**Kick-off: multi-purpose C-arm angiography system**

Our customers are smaller hospitals with one X-ray room for angiography, fluoroscopy and catheter work. They need a motor-driven C-arm with its own tilting patient table. We plan 60 a year. It sits in the middle of its price class: cost matters, but a day out of service matters more.

What it must do:

- Carry a 200 kg patient at every tilt. Patient supports must hold four times that.
- Take the patient from level to standing (90°) within 30 s, and at least 45° the other way, with the X-ray beam staying on the same organ.
- Image from 80° on one side to 50° on the other, and 40° toward head and feet.
- Cover 1.3 m of the body without moving the patient. The detector must approach by 250 mm.
- Offer a top at least 2 m long, with 1.6 m free of metal and 350 mm of sideways shift. For transfers the pad lies no higher than 900 mm.
- Park within 2.6 x 2.9 m and 2.4 m of height. It stands on the floor alone, because many ceilings can't carry load. Mass: 2200 kg at most.
- Run from 400 V three-phase, 8 kW. The X-ray generator, cooler and console stand apart and have their own supply.

What is fixed:

- The imaging set: tube 36 kg, collimator 17 kg, and a 300 x 400 mm panel of 17 kg with its grid.
- High-voltage cables of 17 mm with 36 mm plugs. Where they flex, they bend no tighter than ten diameters and twist no more than 180° per metre.
- Accessory rails to EN ISO 19054, 25 x 10 mm.

Safety follows IEC 60601-1 and 60601-2-43. A collision must stop the motion before it crushes anyone. After a power cut, staff must still be able to level and free the patient. All surfaces are wiped with disinfectant daily.

Processes and suppliers are open.

**Design reasoning**

## What the tilt decides

The patient weighs 1.96 kN, so the supports are checked at 7.85 kN. The hard requirement is standing the patient up while the X-ray beam stays on the same organ.

| Choice | Taken | Alternative, and why it loses |
|---|---|---|
| Tilting | One beam carries table and C | Separate table and C stand: an organ 0.6 m from the tilt axis moves 0.6 m up and 0.6 m across in 90°, and the C must follow while turning |
| Table support | Held at one end | A second 0.39 m bed at the free end leaves only 1.42 m of a 2.2 m top clear |
| Tilt drive | Toothed slewing ring | Linear actuator: over 135° a 250 mm crank keeps only 96 mm of lever at the ends, so 5.4 kNm asks 56 kN |
| C section | Hollow aluminium | Steel with the same walls: 8200 mm² x 3.04 m weighs about 196 kg instead of 67 |
| Moving cables | Chain on edge behind the beam | Inside the beam: the bend is 410 mm over its outside, the covers 396 high and 225 deep |

A floor column lifts the beam by 570 mm. The carriage travels 1540 mm along the beam, swivels the C's holder, and the C slides through that holder.

## Getting 200 kg back to the column

The table arm is a 100 x 120 x 10 steel tube on two size 30 roller rails in an upright. Level, with the table fully out, four times the patient hangs 1.49 m in front of the height screw, which puts 7.85 kN x 1.49 m / 0.164 m / 2 = 36 kN on a height block. The patient's 0.88 m offset from that screw along the table adds 7.85 x 0.88 / 0.164 / 2 = 21 kN sideways. At about 33° of tilt the sum peaks near 68 kN, against a rating of 82. Arm and table weight take part of what is left.

The cross rails are only 104 mm apart. If the front pair takes all the roll, that is 7.85 x 1.02 / 0.104 = 77 kN, and about 86 with pitch and direct load. Hence long blocks, rated 105 kN.

The beam is a 300 x 100 x 12.5 hollow section, because the table twists it. A neck of 190 mm passes through the column's 216 mm slot. At 100 kN preload and friction of 0.12, the twelve M16 screws at each end grip 12 x 100 x 0.12 x 0.074 = 10.7 kNm. That covers the tilt drive's rated 9.1 kNm but not its 18 kNm peak, so the amplifier is set to allow no more than the rated torque. A dowel only clocks the joint. By the same sum the arm root's six screws grip 6.1 kNm at a mean radius of 85 mm, but four times the patient twists them with 7.85 x 1.01 = 7.9; the upright's six grip 8.2 against 7.6 plus table weight and shear. Both joints need load-bearing dowels.

The slewing ring sits on the lift carriage inside the column, where its 600 mm diameter takes no room beside the patient. Two size 45 rails guide the carriage. Twelve M20 anchors hold the base.

## What each axis needs and gets

Loads use estimated masses. Ratings are after losses.

| Axis | Needs | Drive gives |
|---|---|---|
| Lift | 1497 kg: 14.7 kN | 24 kN |
| Tilt | about 5.4 kNm | 4.77 Nm x 500 x 98/17 x 0.66 = 9.1 kNm |
| Travel, beam upright | 408 kg: 4.0 kN | 6.1 kN |
| Swivel | about 0.63 kNm | 1.5 kNm |
| Orbit | 630 N x 1.03 m = 0.65 kNm | 1.7 kNm |
| Detector lift | 44 kg: 0.43 kN | 0.98 kN |
| Detector turn | balanced | 3.9 Nm |
| Table height | 381 kg: 3.7 kN | 12 kN |
| Table cross | friction; stays horizontal at every tilt | 1.95 kN |

Lift, travel and height use ball screws with follower nuts that catch the load if the balls fail. At 90° of tilt the travel is a hoist, so its brake holds the whole C. Lift and tilt have two brakes each. Travel, swivel, orbit, table height and detector lift have one. If it failed, C, patient or detector would drop or swing: each needs a second. Whether the longer motors fit has to be worked out. Either of the detector's two belts holds its load, but its driven nut still needs a follower nut. Tilt and swivel end on buffered steel blocks.

## Running the C through its holder

Sixteen grooved rollers bear at 45° on four hardened wires, bonded into the corners of the C's side channels. The aluminium therefore never carries a rolling contact. Half the rollers are eccentric, to take up play.

Two 25 mm toothed belts lie along the C's back as its rack, and either can hold it. A steel rack would need grease beside the patient.

## Cables that may not bend or twist

- **Chain:** its 175 mm radius bends the high-voltage cables at 173 mm, or 10.2 diameters. It fits the 88.5 mm gap between the beam's rear cover and the column.
- **Swivel:** the range is 225°. Lines are gripped untwisted at its middle, with 0.705 m free, so they twist 112.5 / 0.705 = 160° per metre.
- **Orbit:** a guide hose whose links stop at 260 mm radius.
- **Plugs:** slots of 90 x 46 in the beam and a 54 mm bore in the tow duct pass a 36 mm plug beside the first cable.

## Stopping before someone is hurt

The carriage cover facing the upright gives 20 mm against 15 of run-on. The detector guard gives 12 against 6. Contact strips line the C and the arm. The C's stand 8 mm high, but with the C swivelled 45° the travel runs on 10.6 against them, and at 90° 15: thicker strips or a lower speed must be settled. The upright's foot and outer side, the ends of beam and tabletop and the carriage's side away from the upright come down near the floor bare: they and the footboard asked for below need strips too, with more give than the run-on, still to be worked out. On the tabletop's free end the strip must do without metal leads, which would cross the clear length.

A beam inclinometer and two column switches allow 17° of tilt below a lift of 150 mm, 32° below 400, and the full range above. This keeps the beam off the floor without relying on the motion controller. A 48 V, 6 Ah battery runs one axis at a time after a power cut.

## Making sixty a year

| Pieces | Material | Process, and what it asks |
|---|---|---|
| Column frame, beam, arm | S355 | Laser-cut plate and sawn sections, welded; rail seats milled afterwards |
| Neck | S355 | Turned from hollow bar |
| Lift carriage, holder | Ductile iron | Sand-cast; 2° draft, raised pads for facing |
| End bracket | Aluminium A356 | Sand-cast; seats side-milled |
| C | Aluminium 6063-T6 | Extruded, rolled soft, aged; wire beds milled true |
| Race wires | 100Cr6 | Rolled soft, induction-hardened |
| Tilt pinion | 42CrMo4 | Hobbed, induction-hardened |
| Swivel wheel and pinion | 16MnCr5 | Hobbed, case-hardened |
| Slide and detector plates | Aluminium 6061 | Laser-cut; threads and seats machined |
| 17 shaped covers | ABS, 3 mm | Vacuum-formed; drafted walls, routed rims |
| Column, beam and upright covers | DC01 or aluminium 5052 | Laser-cut and bent |
| Four hose elbows on holder, C and slide; tow duct, arm cuff | PA12 | Laser-sintered; curved bores need no tooling |
| Accessory rails | Stainless 304 | Sawn flat bar |
| Pads | Foam | Two-part mould |

At this volume, forming tools for the covers make more sense than injection moulds. Rails, screws, geared motors, bearings, chain and the carbon-fibre top are bought.

## Building and servicing it

The column frame is welded, machined and anchored first. Lift, tilt and neck follow, then the beam with its rails and carriage. The C is offered up to the holder and the roller carriers are closed onto it. Detector, tube and table come next.

The tilt gearbox comes off backwards with the ring in place, once the pinion's end screw is out at the front. Both brakes go with it, so the beam first needs a lock, which the model lacks. The orbit rollers are adjusted through the carriers with one holder cover off.

## Check against the brief

The changes asked for here and above aren't in the model that follows yet, and hold up its release.

- **200 kg, four times over:** missed at steep tilts, and in the screwed joints of arm root and upright; other strength to be tested. The height blocks have little margin. The upright plate is estimated at 200 MPa and relies on its side plate as a rib. At steep tilts nothing keeps the patient from sliding off, so the target is missed: the top needs a footboard and straps for the same 7.85 kN, and a switch that bars steep tilt until the board is latched. The board belongs at the held end, because the detector travels past the free one.
- **Standing in 30 s, 45° the other way:** ±90° met. From the lowest lift, 12 s of lifting and 58° more at 4°/s make 26.5 s, before acceleration; to be tested.
- **Same organ in view:** met in a room about 3 m high; table and C tilt together. Under a lower ceiling the C must leave organs near the free end, so the buyer must name the least room height.
- **Angles and 1.3 m coverage:** ranges are 90°, 60°, ±45° and 1540 mm. With the tube swivelled 40° toward the upright, the table arm stops it over roughly the last 200 mm of travel. About 1.3 m remains, and the hose loop on that side may take more; to be tested.
- **Detector approach:** met, 300 mm.
- **Top:** met; 2200 mm long, 1.81 m clear, 400 mm of shift.
- **Pad height:** met; 788 mm at its edge with the C orbited clear of the floor, 868 without lowering the lift.
- **Parked size:** met; 2.28 x 2.61 x 2.12 m. The column hoses reach about 260 mm behind the column, so that end can't stand against a wall. It stands on the floor alone, which must hold anchors pulled by up to 6 kN.
- **Mass:** estimated at 1900 kg; to be weighed.
- **Supply:** met. The six large drives together deliver about 2 kW at the loads above, and take 2.6 with gear losses; the control supply adds 0.96, which makes 3.6 of the 8 kW.
- **Cables:** chain, twist and tow duct met. In the duct's 190 mm bend, a high-voltage cable against the inner wall keeps 172 mm, or 10.1 diameters, while the swivel twists it; a 180 mm bend would leave 162 mm, or 9.5. The duct's corner lies 12 mm above the swivel axis, which keeps 3 mm to the beam's rear cover; at 8 mm only 1 would remain. At the hose elbows the high-voltage cables bend at 54 to 70 mm, or 3 to 4 diameters, and flex as the elbows turn: missed. These elbows must bend them at 170 mm or more. On holder and C that pushes the hose toward the table arm and costs travel, so whether hoses, covers and the 1.3 m of coverage leave room for it is to be tested.
- **Accessory rails:** met, 25 x 10.
- **Standards, collisions, power cut, cleaning:** to be tested. Near the floor, collisions are missed so far, and so are the second brakes of five axes. The column's pleated panels are harder to wipe than flat ones.
- **Cost:** not costed.
- **Days out of service:** not shown; wear life and repair times are to be worked out.

Two limits remain. The tube can be swivelled over the table only with the table aside. Lifted and tilted, the C reaches about 3 m, and more when it is also swivelled, so the room's height is entered in the controller at installation, and the controller keeps the C below the ceiling.

design.py (build123d, millimetres) builds the pieces and their assembly, and ends with product, the parts list, where each made piece names the folder of its shop programs. Its other words: bodies: what moves as one, the first standing still; joins: how the copies of a body hold; joints: a tree, each at 0 in the pose drawn; holds_by: the pair that keeps a setting, or hand, or load; stops: copies that meet at the end of a range; couples: gears, screws, belts and cables; cables: drawn only; order: each copy with the way it comes from, and how far; show: about six seconds of the product at work; stands: false if it is held, hung or bolted down; mounted: what a wall, door or bench holds; slack: loose by nature, but captive; slings: cloth or cord fast to two bodies; bends: pressed aside as the other moves; carries: the load of its use; yearly: how many are made in a year; spec: the ratings, loads, sizes and flows of such a product; drives: what moves each axis; tools: tool points with their payload; unit: two parts of one bought reducer or screw. Part 1 of 8:

FILE: design.py
"""Tilting multi-purpose C-arm X-ray stand: a column, a beam that lifts and tilts, a travelling C-arm and a table held at one end.

x runs along the table, y toward the column, z up; the origin lies on the floor under the isocentre.
Frame parts and covers are built where they stand; units and pieces that repeat are built round their own origin.
"""

import math
from collections import namedtuple
from functools import cache, partial
from itertools import accumulate

from build123d import *


X, Y, Z = Vector(1, 0, 0), Vector(0, 1, 0), Vector(0, 0, 1)
SIDES = (-1, 1)
CUT = Mode.SUBTRACT
KEEP = Mode.INTERSECT

# ---------------------------------------------------------------- main sizes
ISO_Z = 1100  # isocentre and swivel axis
TILT_Z = 848  # tilt axis, on the beam's centre line
COLUMN_HALF, COLUMN_FRONT, COLUMN_BACK, COLUMN_TOP = 550, 1655, 1985, 1680
BEAM_HALF, BEAM_FRONT, BEAM_BACK, BEAM_RISE = 1140, 1340, 1565, 198  # rise: centre line to the covers' top
CARRIAGE_HALF, CARRIAGE_FRONT, CARRIAGE_BACK, CARRIAGE_FOOT = 195, 1158, 1520, 480
HOLDER_HALF, HOLDER_RISE = 185, 278
C_INNER, C_OUTER, C_HALF = 932, 1032, 100  # radii and half width of the C
C_TOP, C_FOOT = 75.5, -102  # its ends, in degrees above the swivel axis
UPRIGHT_LEFT, UPRIGHT_RIGHT, UPRIGHT_FRONT, UPRIGHT_BACK, UPRIGHT_FOOT, UPRIGHT_TOP = 812, 1118, 1147, 1458, 465, 1262
ARM_X = 1020  # centre of the table arm
TABLE_LENGTH, TABLE_HALF, TABLE_Y, TABLE_EDGE_Z, TABLE_DISH = 2200, 255, -12, 968, 38
PATIENT_KG, HOSE_D, SMALL_HOSE_D = 200, 86, 46

LIFT_RANGE, TILT_RANGE, TRAVEL_RANGE = (-80, 490), (-90, 90), (-950, 590)
SWIVEL_RANGE, ORBIT_RANGE, DETECTOR_RANGE, TURN_RANGE = (-180, 45), (-60, 90), (-300, 0), (-90, 90)
HEIGHT_RANGE, CROSS_RANGE = (-140, 260), (-275, 125)  # travel and cross travel end a finger's room short of upright and cuff
OVERTRAVEL, LIFT_OVERTRAVEL = 8, 3  # the stop rings of carriage and lift stand this far past their ranges, and their limit switches between the two
GUARD_STROKE, COVER_STROKE = 12, 20  # give of the detector's guard and of the carriage's; in 0.1 s of stopping their axes run on 6 and 15

SHELL = 3  # wall of the vacuum-formed covers
BOND_LINE, PAINT = 0.1, 0.1  # room for the glue between two covers, and for the paint under what is screwed onto one
SKIRT = 10  # a forming tool runs this far past the trim line
CAST_DRAFT, FORM_DRAFT = 2, 3
LEAD_IN = 0.5  # chamfer of seats and spigots
EDGE_BREAK = 0.3  # of cut edges that a hand meets
PILOT_PLAY, SPIGOT_PLAY = 0.04, 0.12  # taken off the diameter of a bearing's pilot, and of a large spigot between two made pieces
SHAFT_GRIP = 0.012  # a tail bearing is pressed on its screw (k5), and floats in its H7 seat as the screw warms

WHITE, GREY, DARK, BLUE, PAD_BLUE = "#dcdcd7 paint", "#8d8b94 paint", "dark grey paint", "#6f9bcb plastic", "#7fa5cf plastic"
S235, S355, DC01, GEAR_STEEL, CASE_STEEL, IRON = "mild steel S235", "structural steel S355", "steel DC01", "alloy steel 42CrMo4", "case-hardening steel 16MnCr5", "ductile iron"
AL_PLATE, AL_SHEET, AL_PROFILE, AL_CAST = "aluminium 6061-T6", "aluminium 5052-H32", "aluminium 6063-T6", "aluminium A356"

# ---------------------------------------------------------------- parts list
Piece = namedtuple("Piece", "entry shape places bodies")
PIECES, LOTS, JOINS = {}, {}, []  # LOTS: the copies that go by each name, with their places


def enter(name, body, entry, shape, at, stock=None):
    """Enters copies of a piece; a name that is listed already gains them. stock: the parts list's name for a standard part that serves in many places."""
    places = at if isinstance(at, list) else [at or Location()]
    piece = PIECES.setdefault(stock or name, Piece(entry, cache(shape), [], []))
    LOTS.setdefault(name, {}).update({f"{stock or name}-{k + 1}": place for k, place in enumerate(places, len(piece.places))})
    piece.places.extend(places)
    piece.bodies.extend(body if isinstance(body, list) else [body] * len(places))


def made(name, body, material, finish, at=None, **more):
    """Enters the function below as a made piece, with the body and the place of each copy."""

    def note(shape):
        enter(name, body, {"folder": shape.__name__.removeprefix("make_"), "material": material, "finish": finish, **more}, shape, at)
        return shape

    return note


def bought(name, body, what, shape, at=None, material="steel C45", finish="bright steel", stock=None, **more):
    enter(name, body, {"bought": what, "material": material, "finish": finish, **more}, shape, at, stock)


def copies(*names):
    return [copy for name in names for copy in LOTS[name]]


def placed(name):
    piece = PIECES[name]
    return [place * piece.shape() for place in piece.places]


def join(kind, first, second):
    """Joins the copies of two pieces pair by pair, or every copy of the first to the only one of the second."""
    ones, others = copies(first), copies(second)
    JOINS.extend([one, others[k % len(others)], kind] for k, one in enumerate(ones))


# ---------------------------------------------------------------- features, used inside BuildPart
def along(point, way, across=None):
    """The place whose z axis runs from point along way."""
    return Location(Plane(origin=Vector(point), z_dir=Vector(way), x_dir=across))


def point_of(place, *local):
    return (place * Pos(*local)).position


def way_of(place, local=Z):
    return point_of(place, *local) - place.position


def radial(angle):
    """A place on the isocentre: x along the table, y outward at that angle above the swivel axis, z along the C."""
    return Pos(0, 0, ISO_Z) * Rot(angle, 0, 0)


def polar(radius, angle):
    return radius * math.cos(math.radians(angle)), ISO_Z + radius * math.sin(math.radians(angle))


def flank(point, out, pull, rim, draft):
    """The place on a cover's drafted wall, z outward. point gives the wall's distance at the rim, which lies at that level along pull."""
    lean, spot = math.radians(draft), Vector(point)
    return along(spot - out * ((spot.dot(pull) - rim) * math.tan(lean)), out * math.cos(lean) + pull * math.sin(lean), pull.cross(out))


def circle_of(diameter, count, start=0):
    turns = [math.radians(start + 360 * k / count) for k in range(count)]
    return [(diameter / 2 * math.cos(t), diameter / 2 * math.sin(t)) for t in turns]


def corners(half_u, half_v):
    return [(u * half_u, v * half_v) for u in SIDES for v in SIDES]


def block(x0, x1, y0, y1, z0, z1, mode=Mode.ADD):
    with Locations(((x0 + x1) / 2, (y0 + y1) / 2, (z0 + z1) / 2)):
        Box(abs(x1 - x0), abs(y1 - y0), abs(z1 - z0), mode=mode)


def turned(profile, at=None, mode=Mode.ADD):
    """Revolves the (radius, height) profile about the z axis of each place."""
    section = Face(Wire.make_polygon([(r, 0, h) for r, h in profile]))
    solid = Solid.revolve(section, 360, Axis.Z)
    add([solid.moved(place) for place in (at if isinstance(at, list) else [at or Location()])], mode=mode)


def rods(points, way, diameter, length, mode=Mode.ADD):
    turned([(0, 0), (diameter / 2, 0), (diameter / 2, length), (0, length)], [along(p, way) for p in points], mode)


def holes(points, way, diameter, depth):
    rods(points, way, diameter, depth, CUT)


def seat(point, way, diameter, depth):
    """A fitting bore with its lead-in."""
    r = diameter / 2
    turned([(0, 0), (r + LEAD_IN, 0), (r, LEAD_IN), (r, depth), (0, depth)], along(point, way), CUT)


Via = namedtuple("Via", "u v")  # a point that an outline passes on an arc


def outline(*points):
    """A closed outline through (u, v) corners; a third number rounds that corner."""
    with BuildSketch() as sketch:
        with BuildLine():
            for k, start in enumerate(points):
                following, beyond = points[(k + 1) % len(points)], points[(k + 2) % len(points)]
                if isinstance(following, Via):
                    ThreePointArc(start[:2], tuple(following), beyond[:2])
                elif not isinstance(start, Via):
                    Line(start[:2], following[:2])
        make_face()
        for u, v, radius in (p for p in points if len(p) == 3 and p[2]):
            fillet(sketch.vertices().sort_by_distance((u, v, 0))[0], radius)
    return sketch.sketch


def rounded_box(u0, u1, v0, v1, radius=0):
    return outline((u0, v0, radius), (u1, v0, radius), (u1, v1, radius), (u0, v1, radius))


def across(axis, level):
    """The sketch plane square to an axis: its u and v are the other two coordinates, in the order x, y, z."""
    return Plane(origin=axis * level, x_dir=Y if axis == X else X, z_dir=-Y if axis == Y else axis)


def slab(axis, start, end, sketch, mode=Mode.ADD):
    extrude(across(axis, start) * sketch, amount=abs(end - start), dir=axis * (1 if end > start else -1), mode=mode)


def swept(sketch, start, end, mode=Mode.ADD):
    """Sweeps an (x, radius) section about the isocentre, between two angles."""
    add(Solid.revolve((radial(start) * sketch).face(), end - start, Axis((0, 0, ISO_Z), X)), mode=mode)


def disc(u, v, diameter):
    with BuildSketch() as round_pad:
        with Locations((u, v)):
            Circle(diameter / 2)
    return round_pad.sketch


def pad(sketch, axis, root, top, mode=Mode.ADD, draft=CAST_DRAFT):
    """A drafted boss, wall, rib or pocket of a casting, from its wide end at root."""
    way, face = axis * (1 if top > root else -1), across(axis, root) * sketch.face()
    extrude(face if face.normal_at().dot(way) > 0 else -face, amount=abs(top - root), taper=draft, mode=mode)


def folded(thickness, radius, *line):
    """The section of a bent sheet, from the corners of its centre line; a third number is that bend's inner radius."""
    spots = [Vector(*p[:2]) for p in line]
    runs = [(b - a).normalized() for a, b in zip(spots, spots[1:])]
    faces = []
    for side in SIDES:
        face = []
        for spot, given, before, after in zip(spots, line, [runs[0], *runs], [*runs, runs[-1]]):
            turn = before.cross(after).Z
            shift = Z.cross(before + after) * (side * thickness / 2 / (1 + before.dot(after)))
            inner = given[2] if len(given) == 3 else radius
            face.append(((spot + shift).X, (spot + shift).Y, 0 if abs(turn) < 1e-6 else inner + thickness * (turn * side < 0)))
        faces.append(face)
    return outline(*faces[0], *faces[1][::-1])


def hollow_section(u0, u1, v0, v1, wall):
    """EN 10219 hollow section, with outer corners of twice the wall."""
    with BuildSketch() as section:
        add(rounded_box(u0, u1, v0, v1, 2 * wall))
        add(rounded_box(u0 + wall, u1 - wall, v0 + wall, v1 - wall, wall), mode=CUT)
    return section.sketch


def drawn(rim, axis, start, end, edge, draft, inset, crown=None, bevel=None):
    """The skin of a formed cover, from its rim at start to its face at end, inset from the outside. crown: (radius, axis) of a curved face; bevel: a body cut off it."""
    pull, lean = axis * (1 if end > start else -1), math.radians(draft)
    root = Face(rim.face().outer_wire().offset_2d(SKIRT * math.tan(lean) - inset / math.cos(lean)))
    root = across(axis, start) * root
    root = (root if root.normal_at().dot(pull) > 0 else -root).moved(Pos(pull * -SKIRT))
    with BuildPart() as skin:
        extrude(root, amount=SKIRT + abs(end - start) - inset + bool(crown), taper=draft)
        if crown:
            radius, ridge = crown
            apex = (across(axis, end) * rim).center(CenterOf.BOUNDING_BOX)
            add(Solid.make_cylinder(radius - inset, 2000, Plane(apex - pull * radius - ridge * 1000, x_dir=-pull, z_dir=ridge)), mode=KEEP)
        if bevel:
            add(bevel, mode=CUT)
        base = start * axis.dot(pull) - SKIRT
        fillet([e for e in skin.edges() if min(e.position_at(t).dot(pull) for t in (0, 1)) > base + 1], edge - inset)
    return skin.part


def shell(skin, axis, start, end):
    """A formed cover: its skin less the forming tool, trimmed to what lies between two levels."""
    add(skin(0))
    add(skin(SHELL), mode=CUT)
    trim(axis, start, end)


def trim(axis, start, end):
    slab(axis, start, end, rounded_box(-3000, 3000, -3000, 3000), KEEP)


def gear_outline(module, teeth, backlash):
    """Hobbed 20 degree involute teeth, one of them on +x."""
    pitch, angle, cutter = module * teeth / 2, math.radians(20), 0.25 * module
    base, tip, sunk = pitch * math.cos(angle), pitch + module, 1.25 * module - cutter
    half = (math.pi * module / 2 - backlash) / 2
    aside = half + sunk * math.tan(angle) + cutter / math.cos(angle)
    flank = []
    for k in range(4):  # the root fillet, as the hob's rounded tip leaves it
        slant = (math.pi / 2 - angle) * k / 4
        u, v = -sunk * math.tan(slant) - cutter * math.sin(slant), pitch - sunk - cutter * math.cos(slant)
        flank.append((math.hypot(u, v), math.atan2(u, v) + (aside + sunk * math.tan(slant)) / pitch))
    first = max(math.hypot(base, pitch * math.sin(angle) - sunk / math.sin(angle) - cutter), flank[-1][0] + 0.15 * module)
    for k in range(6):
        r = first + (tip - first) * (k / 5) ** 1.4
        roll = math.acos(base / r)
        flank.append((r, half / pitch + math.tan(angle) - angle - math.tan(roll) + roll))
    step = 2 * math.pi / teeth
    spot = lambda r, a: (r * math.cos(a), r * math.sin(a))
    with BuildSketch() as wheel:
        with BuildLine():
            for middle in (step * k for k in range(teeth)):
                rising, falling = [spot(r, middle - a) for r, a in flank], [spot(r, middle + a) for r, a in flank[::-1]]
                Spline(*rising)
                ThreePointArc(rising[-1], spot(tip, middle), falling[0])
                Spline(*falling)
                Line(falling[-1], spot(flank[0][0], middle + step - flank[0][1]))
        make_face()
    return wheel.sketch


# ---------------------------------------------------------------- fasteners
PITCH = {3: 0.5, 4: 0.7, 5: 0.8, 6: 1, 8: 1.25, 10: 1.5, 12: 1.75, 16: 2}
CLEARANCE = {3: 3.4, 4: 4.5, 5: 5.5, 6: 6.6, 8: 9, 10: 11, 12: 13.5, 16: 17.5}
CAP_HEAD = {3: (5.5, 2.5), 4: (7, 3), 5: (8.5, 4), 6: (10, 5), 8: (13, 6), 10: (16, 8), 12: (18, 10), 16: (24, 14)}  # diameter, key
BUTTON_HEAD = {4: (7.6, 2.2, 2.5), 5: (9.5, 2.75, 3), 6: (10.5, 3.3, 4)}  # diameter, height, key
SPANNER = {3: 5.5, 4: 7, 5: 8, 6: 10}
HEX_HEAD = {16: (24, 10)}  # across flats, height
CAP, BUTTON, HEX = "ISO4762", "ISO7380", "ISO4017"  # class 10.9, set with medium thread locker
COMMON_SCREWS = {  # sizes that serve in many places, each one line of the parts list
    (BUTTON, 5, 12): "M5 cover screw", (BUTTON, 4, 10): "M4 cover screw", (BUTTON, 4, 8): "Short cover screw",
    (CAP, 4, 20): "M4 cap screw", (CAP, 5, 20): "M5 cap screw", (CAP, 6, 25): "M6 cap screw", (CAP, 8, 25): "M8 cap screw", (CAP, 8, 30): "Long M8 cap screw",
    (BUTTON, 4, 16): "Hood screw", (BUTTON, 6, 12): "Shutter screw", (BUTTON, 6, 20): "Bed end screw",
    (CAP, 6, 20): "Bearing cap screw", (CAP, 6, 50): "Travel motor screw", (CAP, 10, 25): "Swivel end screw", (CAP, 10, 60): "Swivel wheel screw", (CAP, 16, 65): "Neck front screw",
}
CLINCH_HOLE = 5.4
Pattern = namedtuple("Pattern", "name d length places")
DOWELS, LENGTHS = [], {}


@cache
def socket_screw(kind, d, length):
    shank = [(0, -length), (0.4 * d, -length), (d / 2, 0.1 * d - length), (d / 2, 0)]
    with BuildPart() as screw:
        if kind == CAP:
            (head, key), height = CAP_HEAD[d], d
            turned([*shank, (head / 2, 0), (head / 2, 0.9 * d), (0.44 * head, d), (0, d)])
        else:
            head, height, key = BUTTON_HEAD[d]
            turned([*shank, (head / 2, 0), (head / 2, 0.15 * height), (0.42 * head, 0.6 * height), (0.22 * head, height), (0, height)])
        with BuildSketch(Plane.XY.offset(height)):
            RegularPolygon(key / 2, 6, major_radius=False)
        extrude(amount=-0.55 * height, mode=CUT)
    return screw.part


@cache
def hexagon_screw(d, length):
    flats, height = HEX_HEAD[d]
    with BuildPart() as screw:
        turned([(0, -length), (0.4 * d, -length), (d / 2, 0.1 * d - length), (d / 2, 0), (0, 0)])
        with BuildSketch():
            RegularPolygon(flats / 2, 6, major_radius=False)
        extrude(amount=height)
    return screw.part


def seats(way, points):
    """Places of fasteners that point along way, from the faces that they bear on."""
    return [along(p, -Vector(way)) for p in points]


def screws(name, body, d, length, places, kind=CAP, stock=None):
    shape = partial(hexagon_screw, d, length) if kind == HEX else partial(socket_screw, kind, d, length)
    enter(name, body, {"bought": f"{kind} M{d}x{length}"}, shape, places, stock or COMMON_SCREWS.get((kind, d, length)))
    LENGTHS[name] = length
    return Pattern(name, d, length, places)


def thread(d, start, end, male=False, pitch=None):
    return {"male": male, "d": d, "pitch": pitch or PITCH[d], "from": list(start), "to": list(end)}


def hexagon_standoff(d, length, stud, socket):
    with BuildPart() as standoff:
        with BuildSketch():
            RegularPolygon(SPANNER[d] / 2, 6, major_radius=False)
        extrude(amount=length)
        rods([(0, 0, 0)], -Z, d, stud)
        holes([(0, 0, length)], -Z, d, socket)
    return standoff.part


def standoffs(name, body, d, length, places, stud=None):
    """Hexagon stand-offs with a stud at the foot and a tapped hole at the top."""
    stud, socket = stud or 2 * d, min(length - 1, 3 * d)
    LENGTHS[name] = stud
    threads = [thread(d, (0, 0, 0), (0, 0, -stud), male=True), thread(d, (0, 0, length), (0, 0, length - socket))]
    bought(name, body, f"hexagon stand-off M{d} x {length:g}, stud and socket", partial(hexagon_standoff, d, length, stud, socket), places, finish="zinc steel", threads=threads)
    return Pattern(name, d, stud, places)


def on_paint(places):
    return [place * Pos(0, 0, PAINT) for place in places]


def raised(pattern, height):
    return [place * Pos(0, 0, height) for place in pattern.places]


def cushioned(name, body, d, length, places, gap):
    """Screws through a cover's drafted wall, each with a rubber spacer that fills the gap behind it."""
    bought(f"{name} spacer", body, f"rubber spacer {2.4 * d:g} x {gap:g} for M{d}", partial(washer, CLEARANCE[d], 2.4 * d, gap), [p * Pos(0, 0, -SHELL - gap) for p in places], "rubber EPDM", "black rubber")
    return screws(f"{name} screw", body, d, length, on_paint(places), BUTTON)


def clinch_nut(sheet):
    with BuildPart() as nut:
        turned([(2, 0), (CLINCH_HOLE / 2 + 0.02, 0), (CLINCH_HOLE / 2 + 0.02, -sheet), (4, -sheet), (4, -sheet - 3), (2, -sheet - 3)])
    return nut.part


def clinch_nuts(name, body, sheet, places, pressed_in):
    """M4 nuts in thin sheet; places lie on the face that the screws enter."""
    bought(name, body, f"self-clinching nut M4 for {sheet:g} sheet", partial(clinch_nut, sheet), places, finish="zinc steel", stock="Clinch nut" if sheet == 2 else None, threads=[thread(4, (0, 0, 0), (0, 0, -sheet - 3))])
    JOINS.extend([nut, f"{piece}-1", "press"] for nut, piece in zip(copies(name), pressed_in, strict=True))
    return places


def bores(places, diameter, depth):
    """Plain holes behind places that lie on a face."""
    turned([(0, 0), (diameter / 2, 0), (diameter / 2, -depth), (0, -depth)], places, CUT)


def dowel_pin(d, length):
    with BuildPart() as pin:
        turned([(0, 0), (0.4 * d, 0), (d / 2, 0.1 * d), (d / 2, length - 0.1 * d), (0.4 * d, length), (0, length)])
    return pin.part


def dowels(name, body, d, length, places, pressed_in, count=1, stock=None):
    """Dowel pins that stand half in each piece; places lie on the joint's face."""
    enter(name, body, {"bought": f"ISO2338 {d}x{length}"}, partial(dowel_pin, d, length), [p * Pos(0, 0, -length / 2) for p in places], stock)
    JOINS.extend([pin, f"{pressed_in}-{k % count + 1}", "press"] for k, pin in enumerate(copies(name)))
    DOWELS.append(Pattern(name, d, length, places))
    return DOWELS[-1]


def clear(*patterns, sunk=0):
    """Clearance holes; with sunk, counterbores that reach that far behind the heads' seats."""
    for p in patterns:
        r = CLEARANCE[p.d] / 2
        head = CAP_HEAD[p.d][0] / 2 + (1 if p.d > 8 else 0.5)
        turned([(0, -p.length), (r, -p.length), *([(r, 0), (head, 0), (head, sunk), (0, sunk)] if sunk else [(r, 2), (0, 2)])], p.places, CUT)


def tap(*patterns, past=0):
    """Tapped holes: blind, or running right through to past beyond the screws' tips."""
    for p in patterns:
        r, pitch = p.d / 2, PITCH[p.d]
        core, end = round(p.d - pitch, 1) / 2, -p.length - (past or 2 * pitch)
        floor = [(0, end), (r, end)] if past else [(0, end - 2 * pitch - 0.36 * core), (core, end - 2 * pitch), (core, end), (r, end)]
        turned([*floor, (r, 0), (0, 0)], p.places, CUT)


def ream(*patterns, reach=0):
    for p in patterns:
        depth, r = reach or p.length / 2 + 3, p.d / 2
        turned([(0, -depth), (r, -depth), (r, depth), (0, depth)], p.places, CUT)


def sockets(points, z, d, depth):
    """Tapped holes of a bought unit, from the level z; a negative depth runs downward."""
    return [thread(d, (x, y, z), (x, y, z + depth)) for x, y in points]


def sink(threads):
    for t in threads:
        run = Vector(t["to"]) - Vector(t["from"])
        holes([t["from"]], run, t["d"], run.length)


def on_unit(place, points, z, way):
    """Seats of screws at points of a unit, on its level z, pointing up (1) or down (-1) its axis."""
    return seats(way_of(place) * way, [point_of(place, x, y, z) for x, y in points])


# ---------------------------------------------------------------- profile rails
Rail = namedtuple("Rail", "width height pitch screw head sink total gap block_width block_length hole_x hole_y thread deep kg_per_m block_kg kind static_kn")
RAILS = {
    45: Rail(45, 38, 105, 12, 20, 17, 70, 9.5, 86, 139, 60, 60, 10, 17, 10.4, 2.7, "ball", 100),
    35: Rail(34, 29, 80, 8, 14, 12, 55, 7.5, 70, 112, 50, 50, 8, 12, 6.3, 1.45, "ball", 69),
    30: Rail(28, 26, 40, 8, 14, 12, 45, 6, 60, 110, 40, 40, 8, 10, 4.4, 0.9, "roller", 82),
    "30 long": Rail(28, 26, 40, 8, 14, 12, 45, 6, 60, 132, 60, 40, 8, 10, 4.4, 1.16, "roller", 105),
    20: Rail(20, 17.5, 30, 5, 9.5, 8.5, 30, 4.6, 44, 92, 50, 32, 5, 6, 2.2, 0.4, "roller", 46),  # a block bears 460 N m of pitch; the detector asks 90
}
Guide = namedtuple("Guide", "name run up rail_screws block_screws")


def rail_section(rail, play):
    w, waist, h = rail.width / 2 + play, 0.37 * rail.width + play, rail.height
    half = [(w, -play), (w, 0.45 * h), (waist, 0.58 * h), (waist, 0.68 * h), (w, 0.8 * h), (w, h + play)]
    return outline(*half, *[(-u, v) for u, v in half[::-1]])


def rail_holes(rail, length):
    count = int((length - 24) // rail.pitch) + 1
    return [((k - (count - 1) / 2) * rail.pitch, 0) for k in range(count)]


def block_sockets(rail):
    return sockets(corners(rail.hole_x / 2, rail.hole_y / 2), rail.total, rail.thread, -rail.deep)


def profile_rail(rail, length):
    with BuildPart() as bar:
        slab(X, -length / 2, length / 2, rail_section(rail, 0))
        tops = [(x, y, rail.height) for x, y in rail_holes(rail, length)]
        holes(tops, -Z, CLEARANCE[rail.screw], rail.height)
        holes(tops, -Z, rail.head, rail.sink)
    return bar.part


def rail_block(rail):
    length, half = rail.block_length / 2, rail.block_width / 2
    with BuildPart() as runner:
        block(-0.75 * length, 0.75 * length, -half, half, rail.gap, rail.total)
        block(-length, length, 1 - half, half - 1, rail.gap, rail.total - 2)  # end caps with wipers
        slab(X, -length, length, rail_section(rail, 0.05), CUT)
        sink(block_sockets(rail))
    return runner.part


def guide(name, size, bodies, run, up, middles, length, stations, rail_screw, grip, block_screw):
    """Two rails, each with a block at every station. bodies: of the rails and of the blocks; grip: plate under the block screws' heads."""
    rail = RAILS[size]
    rails = [along(middle, up, run) for middle in middles]
    blocks = [place * Pos(s - place.position.dot(run), 0, 0) for s in stations for place in rails]
    steel = dict(material="bearing steel 100Cr6", finish="ground steel")
    bought(f"{name} rail", bodies[0], f"{rail.kind} guide rail, size {size}, cut to {length}", partial(profile_rail, rail, length), rails, grams=round(rail.kg_per_m * length), **steel)
    bought(f"{name} block", bodies[1], f"{rail.kind} guide block with wipers, size {size}, static rating {rail.static_kn} kN", partial(rail_block, rail), blocks, grams=round(1000 * rail.block_kg), threads=block_sockets(rail), **steel)
    in_rails = [s for place in rails for s in on_unit(place, rail_holes(rail, length), rail.height - rail.sink, -1)]
    in_blocks = [s for place in blocks for s in on_unit(place, corners(rail.hole_x / 2, rail.hole_y / 2), rail.total + grip, -1)]
    return Guide(name, run, up, screws(f"{name} rail screw", bodies[0], rail.screw, rail_screw, in_rails), screws(f"{name} block screw", bodies[1], rail.thread, block_screw, in_blocks))


# ---------------------------------------------------------------- geared servo motors with brake and absolute encoder
# frame, head: section and length of the gearhead; side: the motor stands off along x, centred at that y; shaft: negative for a hollow one
# angled: its socket faces sideways; through: its screws pass through the gearhead from behind; splines: in place of a key; washer: how much wider than the shaft its end washer is
Servo = namedtuple("Servo", "what frame head motor length pilot bolt bolt_half shaft reach side kg angled through splines washer", defaults=(False, False, None, 12))
Splines = namedtuple("Splines", "count inner outer width")
KEY = {8: (2, 2), 10: (3, 3), 16: (5, 5), 20: (6, 6), 25: (8, 7)}  # DIN 6885 width and height
PILOT = 3
SPLINE_PLAY, FLANK_PLAY = 0.03, 0.09  # off a splined shaft's centring diameter (f7), and off the width of each spline (d10): the sliding fit of ISO 14


def shaft_key(d, z0, z1, play=0, mode=Mode.ADD):
    width, height = KEY[d]
    block(0, key_top(d) + play, -width / 2 - play / 10, width / 2 + play / 10, z0, z1, mode)


def key_top(d):
    return d / 2 + 0.4 * KEY[d][1]


def spline_outline(splines, play=0, flank_play=0):
    """ISO 14 straight-sided splines, centred on the inner diameter; play comes off the shaft."""
    inner, outer, half = (splines.inner - play) / 2, splines.outer / 2 - 10 * play, (splines.width - flank_play) / 2
    root, tip = (math.sqrt(r**2 - half**2) for r in (inner, outer))
    points = []
    for k in range(splines.count):
        spot = lambda u, v, more=0: tuple(Vector(u, v).rotate(Axis.Z, 360 * (k + more) / splines.count))[:2]
        points += [spot(root, -half), spot(tip, -half), Via(*spot(outer, 0)), spot(tip, half), spot(root, half), Via(*spot(inner, 0, 0.5))]
    return outline(*points)


def servo_sleeve(servo):
    return abs(servo.shaft) / 2 + (6 if servo.shaft < 0 else 3)


def servo_sockets(servo):
    return sockets(corners(servo.bolt_half, servo.bolt_half), 0, servo.bolt, -2.5 * servo.bolt) if servo.bolt_half and not servo.through else []


def motor_frame(servo):
    """Where the motor meets its gearhead; z runs toward the encoder."""
    if servo.side is None:
        return along((0, 0, -servo.head), -Z, X)
    return along((servo.frame / 2, servo.side, -servo.head / 2), X, Z)


def servo_plug(servo, place):
    """The mouth of the motor's keyed hybrid socket, and the way it faces."""
    frame = place * motor_frame(servo)
    if servo.angled:
        return point_of(frame, 0, servo.motor / 2, servo.length - 14), way_of(frame, Y)
    return point_of(frame, 0, 0, servo.length), way_of(frame)


def servo_case(servo, feet=None):
    half, motor, sleeve, off = servo.frame / 2, servo.motor / 2, servo_sleeve(servo), servo.side or 0
    with BuildPart() as case:
        slab(Z, -servo.head, 0, rounded_box(-half, half, off - half, off + half, 4))
        turned([(0, 0), (servo.pilot / 2 - 0.02, 0), (servo.pilot / 2 - 0.02, PILOT - LEAD_IN), (servo.pilot / 2 - 0.02 - LEAD_IN, PILOT), (0, PILOT)])
        frame, stator, brake = motor_frame(servo), 0.55 * servo.length, 0.75 * servo.length
        for start, end, size in ((0, 8, motor), (8, stator, motor - 2), (stator, brake, motor)):  # flange, stator, brake
            extrude(frame * Pos(0, 0, start) * rounded_box(-size, size, -size, size, 0.25 * size), amount=end - start, dir=way_of(frame))
        lid = servo.length - 10 * (not servo.angled)
        turned([(0, brake), (0.85 * motor, brake), (0.85 * motor, lid - 4), (0.75 * motor, lid), (0, lid)], frame)
        mouth, out = servo_plug(servo, Location())
        rods([mouth], -out, 18, 15)
        turned([(0, PILOT), (sleeve + 0.05, PILOT), (sleeve + 0.05, -9.95), (sleeve + 3.05, -9.95), (sleeve + 3.05, -30.05), (sleeve + 0.05, -30.05), (sleeve + 0.05, -46), (0, -46)], mode=CUT)
        sink(servo_sockets(servo))
        if servo.through:
            holes([(x, y, 0) for x, y in corners(servo.bolt_half, servo.bolt_half)], -Z, CLEARANCE[servo.bolt], servo.head)
        if feet:
            holes(feet, Y, CLEARANCE[servo.bolt], servo.frame)
    return case.part


def servo_output(servo):
    sleeve, d = servo_sleeve(servo), abs(servo.shaft)
    with BuildPart() as output:
        turned([(0, PILOT + 1), (sleeve, PILOT + 1), (sleeve, -10), (sleeve + 3, -10), (sleeve + 3, -30), (sleeve, -30), (sleeve, -45), (0, -45)])
        if servo.shaft < 0:
            seat((0, 0, PILOT + 1), -Z, d, 46)
            shaft_key(d, -42, PILOT + 1, 0.2, CUT)
        else:
            shoulder, end = servo.reach
            rods([(0, 0, 0)], Z, 2 * sleeve, shoulder)
            if servo.splines:
                slab(Z, shoulder, end, spline_outline(servo.splines, SPLINE_PLAY, FLANK_PLAY))
            else:
                turned([(0, 0), (d / 2 - 0.01, 0), (d / 2 - 0.01, end - LEAD_IN), (d / 2 - 0.01 - LEAD_IN, end), (0, end)])
                shaft_key(d, shoulder + 2, end - 2)
            sink(shaft_socket(servo))
    return output.part


def end_bolt(servo):
    return 16 if servo.shaft > 40 else 10


def shaft_socket(servo):
    return sockets([(0, 0)], servo.reach[1], end_bolt(servo), -2.5 * end_bolt(servo)) if servo.shaft > 12 else []


def washer(bore, d, thickness):
    with BuildPart() as ring:
        turned([(bore / 2, 0), (d / 2, 0), (d / 2, thickness), (bore / 2, thickness)])
    return ring.part


def gearmotor(name, servo, bodies, place, feet=None):
    """Case and output of a drive; a solid shaft also gets the washer and screw that hold its wheel."""
    bought(f"{name} motor", bodies[0], servo.what, partial(servo_case, servo, feet), place, "aluminium A380", "black paint", grams=round(930 * servo.kg), threads=servo_sockets(servo))
    bought(f"{name} motor shaft", bodies[1], servo.what, partial(servo_output, servo), place, threads=shaft_socket(servo))
    if servo.shaft > 12:
        d, face, rim, thick = end_bolt(servo), servo.reach[1] + 1, servo.shaft + servo.washer, 10 if servo.shaft > 40 else 4
        bought(f"{name} end washer", bodies[1], f"shaft end washer {rim} x {thick} for M{d}", partial(washer, CLEARANCE[d], rim, thick), place * Pos(0, 0, face))
        screws(f"{name} end screw", bodies[1], d, 40 if d > 10 else 25, on_unit(place, [(0, 0)], face + thick, -1))


# ---------------------------------------------------------------- ball screw drives
BallScrew = namedtuple("BallScrew", "d lead nut nut_length flange flange_thick flats circle bolt tail kg safety pin", defaults=(0, 0))
# safety: length of the follower nut, which carries nothing until the balls fail; pin: a plain tail journal, whose block is the stop at that end
Thrust = namedtuple("Thrust", "bore d width circle bolt bolt_length lock_nut lock_length seat motor_bolt_length kg")
ScrewDrive = namedtuple("ScrewDrive", "name spec servo thrust place end nut_place bearing_screws motor_screws nut_screws")
THRUST_35 = Thrust(35, 90, 34, 75, 8, 50, 52, 16, 25, 40, 1.3)
THRUST_25 = Thrust(25, 75, 28, 58, 6, 40, 38, 14, 40, 50, 0.75)
THRUST_15 = Thrust(15, 60, 25, 46, 5, 35, 26, 10, 30, 40, 0.45)
STOP_RING, STOP_GAP, TAIL_FLOAT = 8, 0.5, 0.5
TAIL_BEARINGS = {25: (6205, 33.6, 52, 15), 20: (6204, 28.6, 47, 14)}  # number, inner ring, outside, width


def ball_screw(spec, thrust, servo, end):
    r, journal, drive, lock = spec.d / 2, thrust.bore / 2, -servo.shaft / 2 - 0.01, -thrust.lock_length - 1
    tip = -thrust.seat - 38
    stub, tail_end = ((spec.tail + SHAFT_GRIP) / 2, end + 18) if spec.tail else ((spec.pin - 0.06) / 2, end + 12)
    tail = [(stub, end), (stub, tail_end - LEAD_IN), (stub - LEAD_IN, tail_end), (0, tail_end)]
    with BuildPart() as screw:
        turned([(0, tip), (drive - LEAD_IN, tip), (drive, tip + LEAD_IN), (drive, lock), (journal, lock), (journal, thrust.width), (r, thrust.width), (r, end - 1), (r - 1, end), *tail])
        shaft_key(-servo.shaft, tip + 3, tip + 33)
    return screw.part


def ball_nut(spec):
    r, top = spec.nut / 2 - 0.02, spec.nut_length - spec.flange_thick
    with BuildPart() as nut:
        turned([(spec.d / 2 + 0.05, -spec.flange_thick), (spec.flange / 2, -spec.flange_thick), (spec.flange / 2, 0), (r, 0), (r, top - 1), (r - 1, top), (spec.d / 2 + 0.05, top)])
        block(-spec.flange, spec.flange, -spec.flats / 2, spec.flats / 2, -spec.flange_thick, top, KEEP)
        holes([(x, y, 0) for x, y in circle_of(spec.circle, 4, 45)], -Z, CLEARANCE[spec.bolt], spec.flange_thick)
    return nut.part


def race(r, low, high, play):
    """The track between two rings of a bearing, as a ridge on the inner one."""
    middle, ridge = (low + high) / 2, min((high - low) / 5, 7)
    return [(r + play, low), (r + play, middle - ridge), (r + play + ridge, middle), (r + play, middle + ridge), (r + play, high)]


def thrust_ring(thrust, outer):
    split = thrust.lock_nut / 2 + 0.5
    with BuildPart() as ring:
        if outer:
            turned([*race(split, 0, thrust.width, 0.05), (thrust.d / 2, thrust.width), (thrust.d / 2, 0)])
            holes([(x, y, 0) for x, y in circle_of(thrust.circle, 4)], Z, CLEARANCE[thrust.bolt], thrust.width)
        else:
            turned([*race(split, 0, thrust.width, 0), (thrust.bore / 2, thrust.width), (thrust.bore / 2, 0)])
    return ring.part


def lock_nut(thrust):
    r = thrust.lock_nut / 2
    with BuildPart() as nut:
        turned([(thrust.bore / 2, 0), (r, 0), (r, -thrust.lock_length), (thrust.bore / 2, -thrust.lock_length)])
        with PolarLocations(r, 4):
            Box(4, 5, 3 * thrust.lock_length, mode=CUT)
    return nut.part


def screw_drive(name, bodies, spec, thrust, servo, place, end, nut_at, nut_way, stroke, beyond=STOP_GAP, ring_d=None):
    """A ball screw along the z of place, which lies on its seat block: thrust bearing in front, hollow-shaft drive behind. bodies: fixed, moving; stroke: the nut's, along z; ring_d: of stop rings that are wider than usual."""
    fixed, moving, spin = *bodies, f"{name.lower()} screw"
    rings = "a clamped polyurethane stop ring" if spec.pin else "two clamped polyurethane stop rings"
    what = f"ball screw and nut {spec.d} x {spec.lead}, thread {end - thrust.width} long, with machined ends and {rings}" + ", and a safety nut" * bool(spec.safety)
    nut_place = place * Pos(0, 0, nut_at) * Rot(90 - 90 * nut_way, 0, 0)
    near, far = sorted(nut_at + nut_way * z for z in (-spec.flange_thick - spec.safety, spec.nut_length - spec.flange_thick))
    stops = [place * Pos(0, 0, z) for z in (near + min(stroke) - STOP_RING - beyond, far + max(stroke) + beyond)]
    ring_d = ring_d or (spec.nut - 2 if spec.pin else round(1.18 * spec.d, 1))
    bought(f"{name} stop ring", spin, what, partial(washer, spec.d, ring_d, STOP_RING), stops[:1] if spec.pin else stops, "TPU", "black rubber")
    journal = dict(d=thrust.bore, start=(0, 0, 0), end=(0, 0, -thrust.lock_length), pitch=1.5)
    bought(f"{name} screw", spin, what, partial(ball_screw, spec, thrust, servo, end), place, "bearing steel 100Cr6", threads=[thread(male=True, **journal)])
    bought(f"{name} nut", moving, what, partial(ball_nut, spec), nut_place, "bearing steel 100Cr6", "grey steel", grams=round(1000 * spec.kg))
    if spec.safety:
        bought(f"{name} safety nut", moving, what, partial(washer, spec.d + 0.6, spec.nut - 2, spec.safety), nut_place * Pos(0, 0, -spec.flange_thick - spec.safety), "phosphor bronze", "brass")
    bearing = f"bolt-on double-row thrust bearing {thrust.bore} x {thrust.d} x {thrust.width}, sealed"
    for ring, body in (("outer", fixed), ("inner", spin)):
        bought(f"{name} bearing {ring} ring", body, bearing, partial(thrust_ring, thrust, ring == "outer"), place, "bearing steel 100Cr6", "ground steel")
    bought(f"{name} lock nut", spin, f"precision lock nut M{thrust.bore} x 1.5", partial(lock_nut, thrust), place, finish="blackened steel", threads=[thread(**journal)])
    gearmotor(name, servo, (fixed, spin), place * Pos(0, 0, -thrust.seat))
    if spec.tail:
        number, inner, outer, width = TAIL_BEARINGS[spec.tail]
        for ring, body, sizes in (("outer", fixed, (inner + 0.1, outer)), ("inner", spin, (spec.tail, inner))):
            enter(f"{name} tail {ring} ring", body, {"bought": f"BEARING {number}"}, partial(washer, *sizes, width), place * Pos(0, 0, end))
        join("press", f"{name} tail inner ring", f"{name} screw")
    return ScrewDrive(
        name, spec, servo, thrust, place, end, nut_place,
        screws(f"{name} bearing screw", fixed, thrust.bolt, thrust.bolt_length, on_unit(place, circle_of(thrust.circle, 4), thrust.width, -1)),
        screws(f"{name} motor screw", fixed, servo.bolt, thrust.motor_bolt_length, on_unit(place, corners(servo.bolt_half, servo.bolt_half), 0, -1)),
        screws(f"{name} nut screw", moving, spec.bolt, 5 * round((spec.flange_thick + 1.7 * spec.bolt) / 5), on_unit(nut_place, circle_of(spec.circle, 4, 45), -spec.flange_thick, 1)),
    )


def drive_seat(drive):
    """The gearhead's pilot bore, which also houses the lock nut, and the holes for bearing and gearhead."""
    seat(point_of(drive.place, 0, 0, -drive.thrust.seat), way_of(drive.place), drive.servo.pilot, drive.thrust.seat)
    tap(drive.bearing_screws, past=drive.thrust.seat * (drive.thrust.seat < 40))
    clear(drive.motor_screws)


def nut_seat(drive, thickness):
    seat(drive.nut_place.position, way_of(drive.nut_place), drive.spec.nut, thickness)
    tap(drive.nut_screws, past=thickness * (thickness < 40))


# ---------------------------------------------------------------- slewing and crossed roller rings
Ring = namedtuple("Ring", "what bore track d width step inner_circle outer_circle count start bolt sunk")


def bearing_ring(ring, outer, teeth=None, tapped_outer=False):
    """The outer ring stands on z = 0; the inner one is stepped up from it, so that each clears the other's seat."""
    low, high = (0, ring.width) if outer else (ring.step, ring.width + ring.step)
    track = [(r, z) for r, z in race(ring.track / 2, ring.step, ring.width, 0.05 * outer)][1:-1]
    edge, rim = ring.track / 2 + 0.05 * outer, (ring.d if outer else ring.bore) / 2
    points = circle_of(ring.outer_circle if outer else ring.inner_circle, ring.count, ring.start)
    with BuildPart() as part:
        turned([(edge, low), *track, (edge, high), (rim, high), (rim, low)])
        if teeth:
            slab(Z, low, high, gear_outline(*teeth), KEEP)
        if outer == tapped_outer:
            holes([(x, y, low) for x, y in points], Z, ring.bolt, ring.width)
        else:
            mouths = [(x, y, low if tapped_outer else high) for x, y in points]
            holes(mouths, Z if tapped_outer else -Z, CLEARANCE[ring.bolt], ring.width)
            holes(mouths, Z if tapped_outer else -Z, CAP_HEAD[ring.bolt][0] + 1.5, ring.sunk)
    return part.part


def ring_bearing(name, ring, bodies, place, teeth=None, tapped_outer=False):
    """bodies: of the outer and of the inner ring. One ring is tapped right through, the other counterbored."""
    for label, body in zip(("outer", "inner"), bodies):
        outer = label == "outer"
        points = circle_of(ring.outer_circle if outer else ring.inner_circle, ring.count, ring.start)
        threads = sockets(points, 0 if outer else ring.step, ring.bolt, ring.width) if outer == tapped_outer else []
        bought(f"{name} {label} ring", body, ring.what, partial(bearing_ring, ring, outer, teeth if outer else None, tapped_outer), place, "bearing steel 100Cr6", "ground steel", threads=threads)


# ---------------------------------------------------------------- electrical units
UNITS = {}
BOARD = (80, 50, 1.6)
BOARD_HOLES = corners(35.5, 20.5)
BOARD_LIFT = 10
BUS_IN, BUS_OUT, LAMP_OUT, INPUTS = (0, 19), (-21, -19), (21, -19), [(-21, 19), (21, 19), (0, -19)]  # its JST XH sockets


def housing(length, width, height):
    """A ribbed case on a mounting plate, with a status panel on top and a keyed plug-in terminal strip at each end."""
    with BuildPart() as case:
        block(-length / 2 - 14, length / 2 + 14, -width / 2, width / 2, 0, 3)
        block(-length / 2, length / 2, -width / 2, width / 2, 3, height - 8)
        block(-0.4 * length, 0.4 * length, -8, 8, height - 8, height)
        block(-length / 2 - 3, length / 2 + 3, -0.42 * width, 0.42 * width, 0.35 * height, 0.65 * height)
        for side in SIDES:
            with Locations((0, side * width / 2, height / 2)):
                with GridLocations(length / 6, 1, 5, 1):
                    Box(4, 3, height / 2, mode=CUT)
        holes([(side * (length / 2 + 8), 0, 0) for side in SIDES], Z, CLEARANCE[5], 3)
    return case.part

def electric(name, what, body, size, kg, place, finish="#4a4e55 paint"):
    bought(name, body, what, partial(housing, *size), place, AL_SHEET, finish, grams=round(1000 * kg))
    UNITS[name] = (body, size, place)
    return screws("Unit screw", body, 5, 12, on_unit(place, [(side * (size[0] / 2 + 8), 0) for side in SIDES], 3, -1))


BOARDS = {}


def input_board(name, body, place):
    """One of the input boards, on four stand-offs; returns their studs."""
    BOARDS[name] = (body, place * Pos(0, 0, BOARD_LIFT))
    studs = standoffs("Board stand-off", body, 3, BOARD_LIFT, on_unit(place, BOARD_HOLES, 0, -1))
    screws("Board screw", body, 3, 6, raised(studs, BOARD_LIFT + BOARD[2]))
    return studs


SWITCH_GAP, SWITCH_LATE, SWITCH_STUD, SWITCH_PITCH = 2, 3, 12, 1  # the gap is set by the lock nut; a travel switch trips this far past the range's end
SWITCH_NUT = {8: 13, 12: 17}  # across flats; the barrels are M8 x 1 and M12 x 1 (IEC 60947-5-2)
FINE_THREADS = []


def proximity_switch(d, reach):
    with BuildPart() as switch:
        rods([(0, 0, -SWITCH_STUD)], Z, d, SWITCH_STUD + reach)
        with BuildSketch():
            RegularPolygon(SWITCH_NUT[d] / 2, 6, major_radius=False)
        extrude(amount=4)
    return switch.part


def limit_switches(name, body, d, places, target, contact="closed", stock=None):
    """target: how far from the switches' seats the steel passes."""
    what = f"inductive limit switch M{d} x {SWITCH_PITCH}, {target - SWITCH_GAP + SWITCH_STUD:.0f} long, with lock nut, range 4, 24 V, normally {contact}"
    barrel = thread(d, (0, 0, 0), (0, 0, -SWITCH_STUD), male=True, pitch=SWITCH_PITCH)
    bought(name, body, what, partial(proximity_switch, d, target - SWITCH_GAP), places, "brass C360", "nickel", stock, grams=25, threads=[barrel])
    FINE_THREADS.extend(places)
    return Pattern(name, d, SWITCH_STUD, places)


# ---------------------------------------------------------------- end stops of tilt and swivel
# A dog on the turning link passes a switch, presses a buffer into its hole, and lands on the steel round the hole.
# switch_past, steel_past: degrees beyond the range; buffer_at: radius and height. A block serves either hand, so it has a hole in each end
EndStop = namedtuple("EndStop", "switch_past steel_past switch_r dog_half length buffer_at")
PLUG_D, PLUG_LENGTH, PLUG_HOLE, PLUG_PROUD = 16, 40, 18, 5


def buffer_plug():
    with BuildPart() as buffer:
        rods([(0, 0, 0)], Z, PLUG_D, PLUG_LENGTH)
    return buffer.part


def end_stops(name, body, stop, centre, span, target, stock=None):
    """Switches and buffers at both ends of a turn about y; returns the places of the two blocks. centre lies on the axis and on their seat, with x toward the dog."""
    at = lambda end, side, past: centre * Rot(0, 0, -end - side * past)
    blocks = [at(end, s, stop.steel_past) * Pos(0, -s * (stop.dog_half + stop.length / 2), 0) for end, s in zip(span, SIDES)]
    switches = [at(end, s, stop.switch_past) * Pos(stop.switch_r, -s * stop.dog_half, 0) for end, s in zip(span, SIDES)]
    (radius, height), floor = stop.buffer_at, stop.length / 2 + PLUG_PROUD - PLUG_LENGTH
    what = f"polyurethane buffer plug {PLUG_D} x {PLUG_LENGTH}, 60 Shore D: takes 10 J and 4 kN in {PLUG_PROUD}"
    bought(f"{name} buffer", body, what, buffer_plug, [place * along((radius, s * floor, height), Y * s) for place, s in zip(blocks, SIDES)], "TPU", "black rubber", "Stop buffer")
    JOINS.extend([buffer, f"{name} stop-{k}", "glue"] for k, buffer in enumerate(copies(f"{name} buffer"), 1))
    return blocks, limit_switches(f"{name} switch", body, 8, switches, target, stock=stock)


def buffer_holes(stop):
    for s in SIDES:
        holes([(stop.buffer_at[0], s * stop.length / 2, stop.buffer_at[1])], -Y * s, PLUG_HOLE, PLUG_LENGTH - PLUG_PROUD)


# ---------------------------------------------------------------- cable fittings and earthing
POWER, SIGNAL, HARNESS, HOSE, EARTH, COOLANT = "orange rubber", "grey rubber", "black rubber", "#7d7f7c plastic", "#9ab82c plastic", "blue rubber"
TRUNK_D, CONTROL_D = 16, 12  # the power trunk, and the control trunk
HV_D, COOLANT_D, ANODE_D = 17, 9, 12  # the imaging harness: two high-voltage cables, the coolant's flow and return, and the anode's drive
GLAND_THREAD, GLAND_HOLE, GLAND_BORE, GROMMET_LIP = 72, 73, 60, 3
GLAND_BASE, GLAND_BEND, GLAND_LEAN, GLAND_CUFF = 12, 70, 60, 22  # height of its base; radius and angle of its elbow, and length of the cuff
GLAND_MOUTH = Pos(0, GLAND_BEND, GLAND_BASE) * Rot(-GLAND_LEAN, 0, 0) * Pos(0, -GLAND_BEND, GLAND_CUFF)


def gland_race(play):
    return [(37 + play, 3), (41 + play, 3), (41 + play, 8), (37 + play, 8), (37 + play, GLAND_BASE)]


def hose_gland():
    with BuildPart() as base:
        turned([(GLAND_BORE / 2, -14), (GLAND_THREAD / 2, -14), (GLAND_THREAD / 2, 0), (50, 0), (50, GLAND_BASE - 2), (48, GLAND_BASE), *gland_race(0.2)[::-1], (GLAND_BORE / 2, 3)])
    return base.part


def gland_elbow():
    bore = GLAND_BORE / 2
    with BuildPart() as elbow:
        turned([(bore, 3), *gland_race(0)[1:], (bore, GLAND_BASE)])
        with BuildSketch(Plane.XY.offset(GLAND_BASE)):
            Circle(gland_race(0)[-1][0])
            Circle(bore, mode=CUT)
        revolve(axis=Axis((0, GLAND_BEND, GLAND_BASE), -X), revolution_arc=GLAND_LEAN)
        turned([(bore, -GLAND_CUFF), (44, -GLAND_CUFF), (48, 4 - GLAND_CUFF), (48, 0), (HOSE_D / 2, 0), (HOSE_D / 2, 4 - GLAND_CUFF), (bore, 4 - GLAND_CUFF)], GLAND_MOUTH)
    return elbow.part


def gland_bodies(name):
    return [f"{name.lower()} {hose}" for hose in ("trunk", "harness")]


def hose_glands(name, body, sheet, places):
    threaded = lambda start, end, male: [thread(GLAND_THREAD, (0, 0, start), (0, 0, end), male, 2)]
    what = f"swivel {GLAND_LEAN} degree elbow gland M{GLAND_THREAD} x 2 for {HOSE_D} hose, bore {GLAND_BORE}, with a cuff in which the hose turns, split cord grip and seal"
    bought(name, body, what, hose_gland, places, "PA6", "#7d7f7c plastic", "Hose gland", threads=threaded(0, -14, True))
    bought(f"{name} elbow", gland_bodies(name), what, gland_elbow, places, "PA6", "#7d7f7c plastic", "Hose gland elbow")
    nuts = [place * Pos(0, 0, -sheet - 9) for place in places]
    bought(f"{name} nut", body, f"ring nut M{GLAND_THREAD} x 2", partial(washer, GLAND_THREAD, 88, 9), nuts, "PA6", "black plastic", "Hose gland nut", threads=threaded(0, 9, False))
    return places


def grommet(hole, wall):
    r = hole / 2
    with BuildPart() as bush:
        turned([(r - 2, -wall), (r + 0.04, -wall), (r + 0.04, 0), (r + GROMMET_LIP, 0), (r + GROMMET_LIP, 1.5), (r - 2, 1.5)])
    return bush.part


def grommets(name, body, hole, wall, places, pressed_in):
    bought(name, body, f"push-in cable grommet {hole} x {wall:g}", partial(grommet, hole, wall), places, "rubber EPDM", "black rubber")
    JOINS.extend([bush, piece, "press"] for bush, piece in zip(copies(name), pressed_in, strict=True))
    return places


def oval(length, width):
    with BuildSketch() as slot:
        SlotOverall(length, width)
    return slot.sketch


def oval_grommet(length, width, wall):
    with BuildPart() as bush:
        slab(Z, -wall, 0, oval(length + 0.08, width + 0.08))
        slab(Z, 0, 1.5, oval(length + 4, width + 4))
        slab(Z, -wall, 1.5, oval(length - 4, width - 4), CUT)
    return bush.part


def earth_lug():
    with BuildPart() as lug:
        slab(Z, 0, 1.5, outline((0, -6), Via(-6, 0), (0, 6), (22, 3), (22, -3)))
        holes([(0, 0, 0)], Z, CLEARANCE[6], 1.5)
    return lug.part


def earth_point(name, body, places):
    """A lug on a screw of its own, on a spot that is kept free of paint."""
    bought(f"{name} lug", body, "earth ring terminal M6, toothed", earth_lug, places, "copper", "tin", "Earth lug")
    return screws(f"{name} screw", body, 6, 12, [place * Pos(0, 0, 1.5) for place in places], stock="Earth screw")


def earth_tab():
    with BuildPart() as tab:
        slab(Z, 0, 0.8, rounded_box(-15, 15, -10, 10, 2))  # the foot takes two spot welds
        block(-3.15, 3.15, -0.4, 0.4, 0.8, 12)  # 6.3 push-on blade
    return tab.part


def earth_tabs(name, body, places, covers, metal=S235):
    bought(name, body, f"weld-on earth terminal 6.3, {metal}", earth_tab, places, metal, "copper" if metal == S235 else "aluminium")
    JOINS.extend([tab, f"{cover}-1", "weld"] for tab, cover in zip(copies(name), covers, strict=True))
    return places


# ================================================================ column and lift (A1)
PANEL = 1.5  # steel covers
BASE_TOP, HEAD_UNDER = 25, COLUMN_TOP - 15
PLAN_HALF, PLAN_BACK = COLUMN_HALF - PANEL, COLUMN_BACK - PANEL
PLEAT_VALLEY, PLEAT_DEPTH, PLEAT_TOP, PLEAT_PITCH, PLEATS, PLEAT_SHEET = 1673, 16, 1592, 112, 14, 2
CENTRE_HALF, SLOT_HALF, SLOT_FOOT, SLOT_TOP = 150, 108, 645, 1525
POST_INNER, POST_OUTER, POST_FRONT, POST_BACK, POST_WALL = 275, 425, 1874, 1974, 12.5
WEB_OUTER, WEB_FRONT = POST_OUTER + 20, 1690
LIFT_RAIL_X, LIFT_RAIL_Y, LIFT_RAIL_Z, LIFT_RAIL_LENGTH, LIFT_SPREAD = 350, POST_FRONT + 1, 1053, 1160, 220
LIFT_SCREW_Y, SHELF_TOP, LIFT_NUT_Z, LIFT_NUT_HIGH = 1900, 380, 660, 80
LEG_INNER, LEG_THICK, LEG_FRONT = 65, 20, 1835  # two legs stand under the shelf, one each side of the gearhead
SLIDE_BACK = LIFT_RAIL_Y - RAILS[45].total  # machined back of the lift carriage
SLIDE_FRONT = SLIDE_BACK - 35
CAP_D, CAP_HIGH, CAP_SPIGOT = 110, 18, 70
WEB_HOLE, SHELF_HOLE = (1810, 270), (-212, 1872)
LIFT_OUTLINE, LIFT_CORNER = (-400, 400, TILT_Z - 395, TILT_Z + 290), 30  # of the lift carriage

LIFT_SERVO = Servo("servo motor 1.5 kW 400 V with two brakes, encoder, side socket and 10:1 hollow-shaft planetary gearhead", 120, 100, 100, 180, 60, 8, 50, -25, None, None, 17, angled=True)
LIFT_GUIDE = guide("Lift", 45, ("column", "lift"), Z, -Y, [(s * LIFT_RAIL_X, LIFT_RAIL_Y, LIFT_RAIL_Z) for s in SIDES], LIFT_RAIL_LENGTH, [TILT_Z + LIFT_SPREAD, TILT_Z - LIFT_SPREAD], 35, 22, 35)
LIFT_DRIVE = screw_drive("Lift", ("column", "lift"), BallScrew(50, 10, 75, 110, 110, 16, 85, 93, 10, 25, 2.4, 40), THRUST_35, LIFT_SERVO, Pos(0, LIFT_SCREW_Y, SHELF_TOP), HEAD_UNDER - SHELF_TOP, LIFT_NUT_Z - SHELF_TOP, 1, LIFT_RANGE, LIFT_OVERTRAVEL)

EDGE_LEVELS = (BASE_TOP / 2, (HEAD_UNDER + COLUMN_TOP) / 2)
WEB_MIDDLE = (POST_OUTER + WEB_OUTER) / 2
JAMB_X, JAMB_Y, JAMB = 136, COLUMN_FRONT + 12.5, 20  # a square steel bar stands behind each side of the slot, and carries the guide behind the shutter's edge
JAMB_PLACES = [Pos(s * JAMB_X, JAMB_Y, 0) for s in SIDES]
JAMB_BOLT, JAMB_PIN = Pos(0, 0, COLUMN_TOP - 8.5), along((0, 0, BASE_TOP), -Z)
JAMB_DOWELS = dowels("Jamb dowel", "column", 8, 20, [place * JAMB_PIN for place in JAMB_PLACES], "Jamb bar", len(JAMB_PLACES), "Head dowel")
HEAD_SCREWS = screws("Head plate screw", "column", 8, 25, [place * JAMB_BOLT for place in [Pos(s * WEB_MIDDLE, y, 0) for s in SIDES for y in (1720, 1830, 1940)] + JAMB_PLACES])
HEAD_DOWELS = {s: dowels(f"{label} head dowel", "column", 8, 20, seats(-Z, [(s * WEB_MIDDLE, 1885, HEAD_UNDER)]), f"{label} web", stock="Head dowel") for s, label in zip(SIDES, ("Left", "Right"))}
CAP_SCREWS = screws("Bearing cap screw", "column", 6, 20, seats(-Z, [(x, LIFT_SCREW_Y + y, COLUMN_TOP + CAP_HIGH - 7) for x, y in circle_of(90, 4, 45)]))
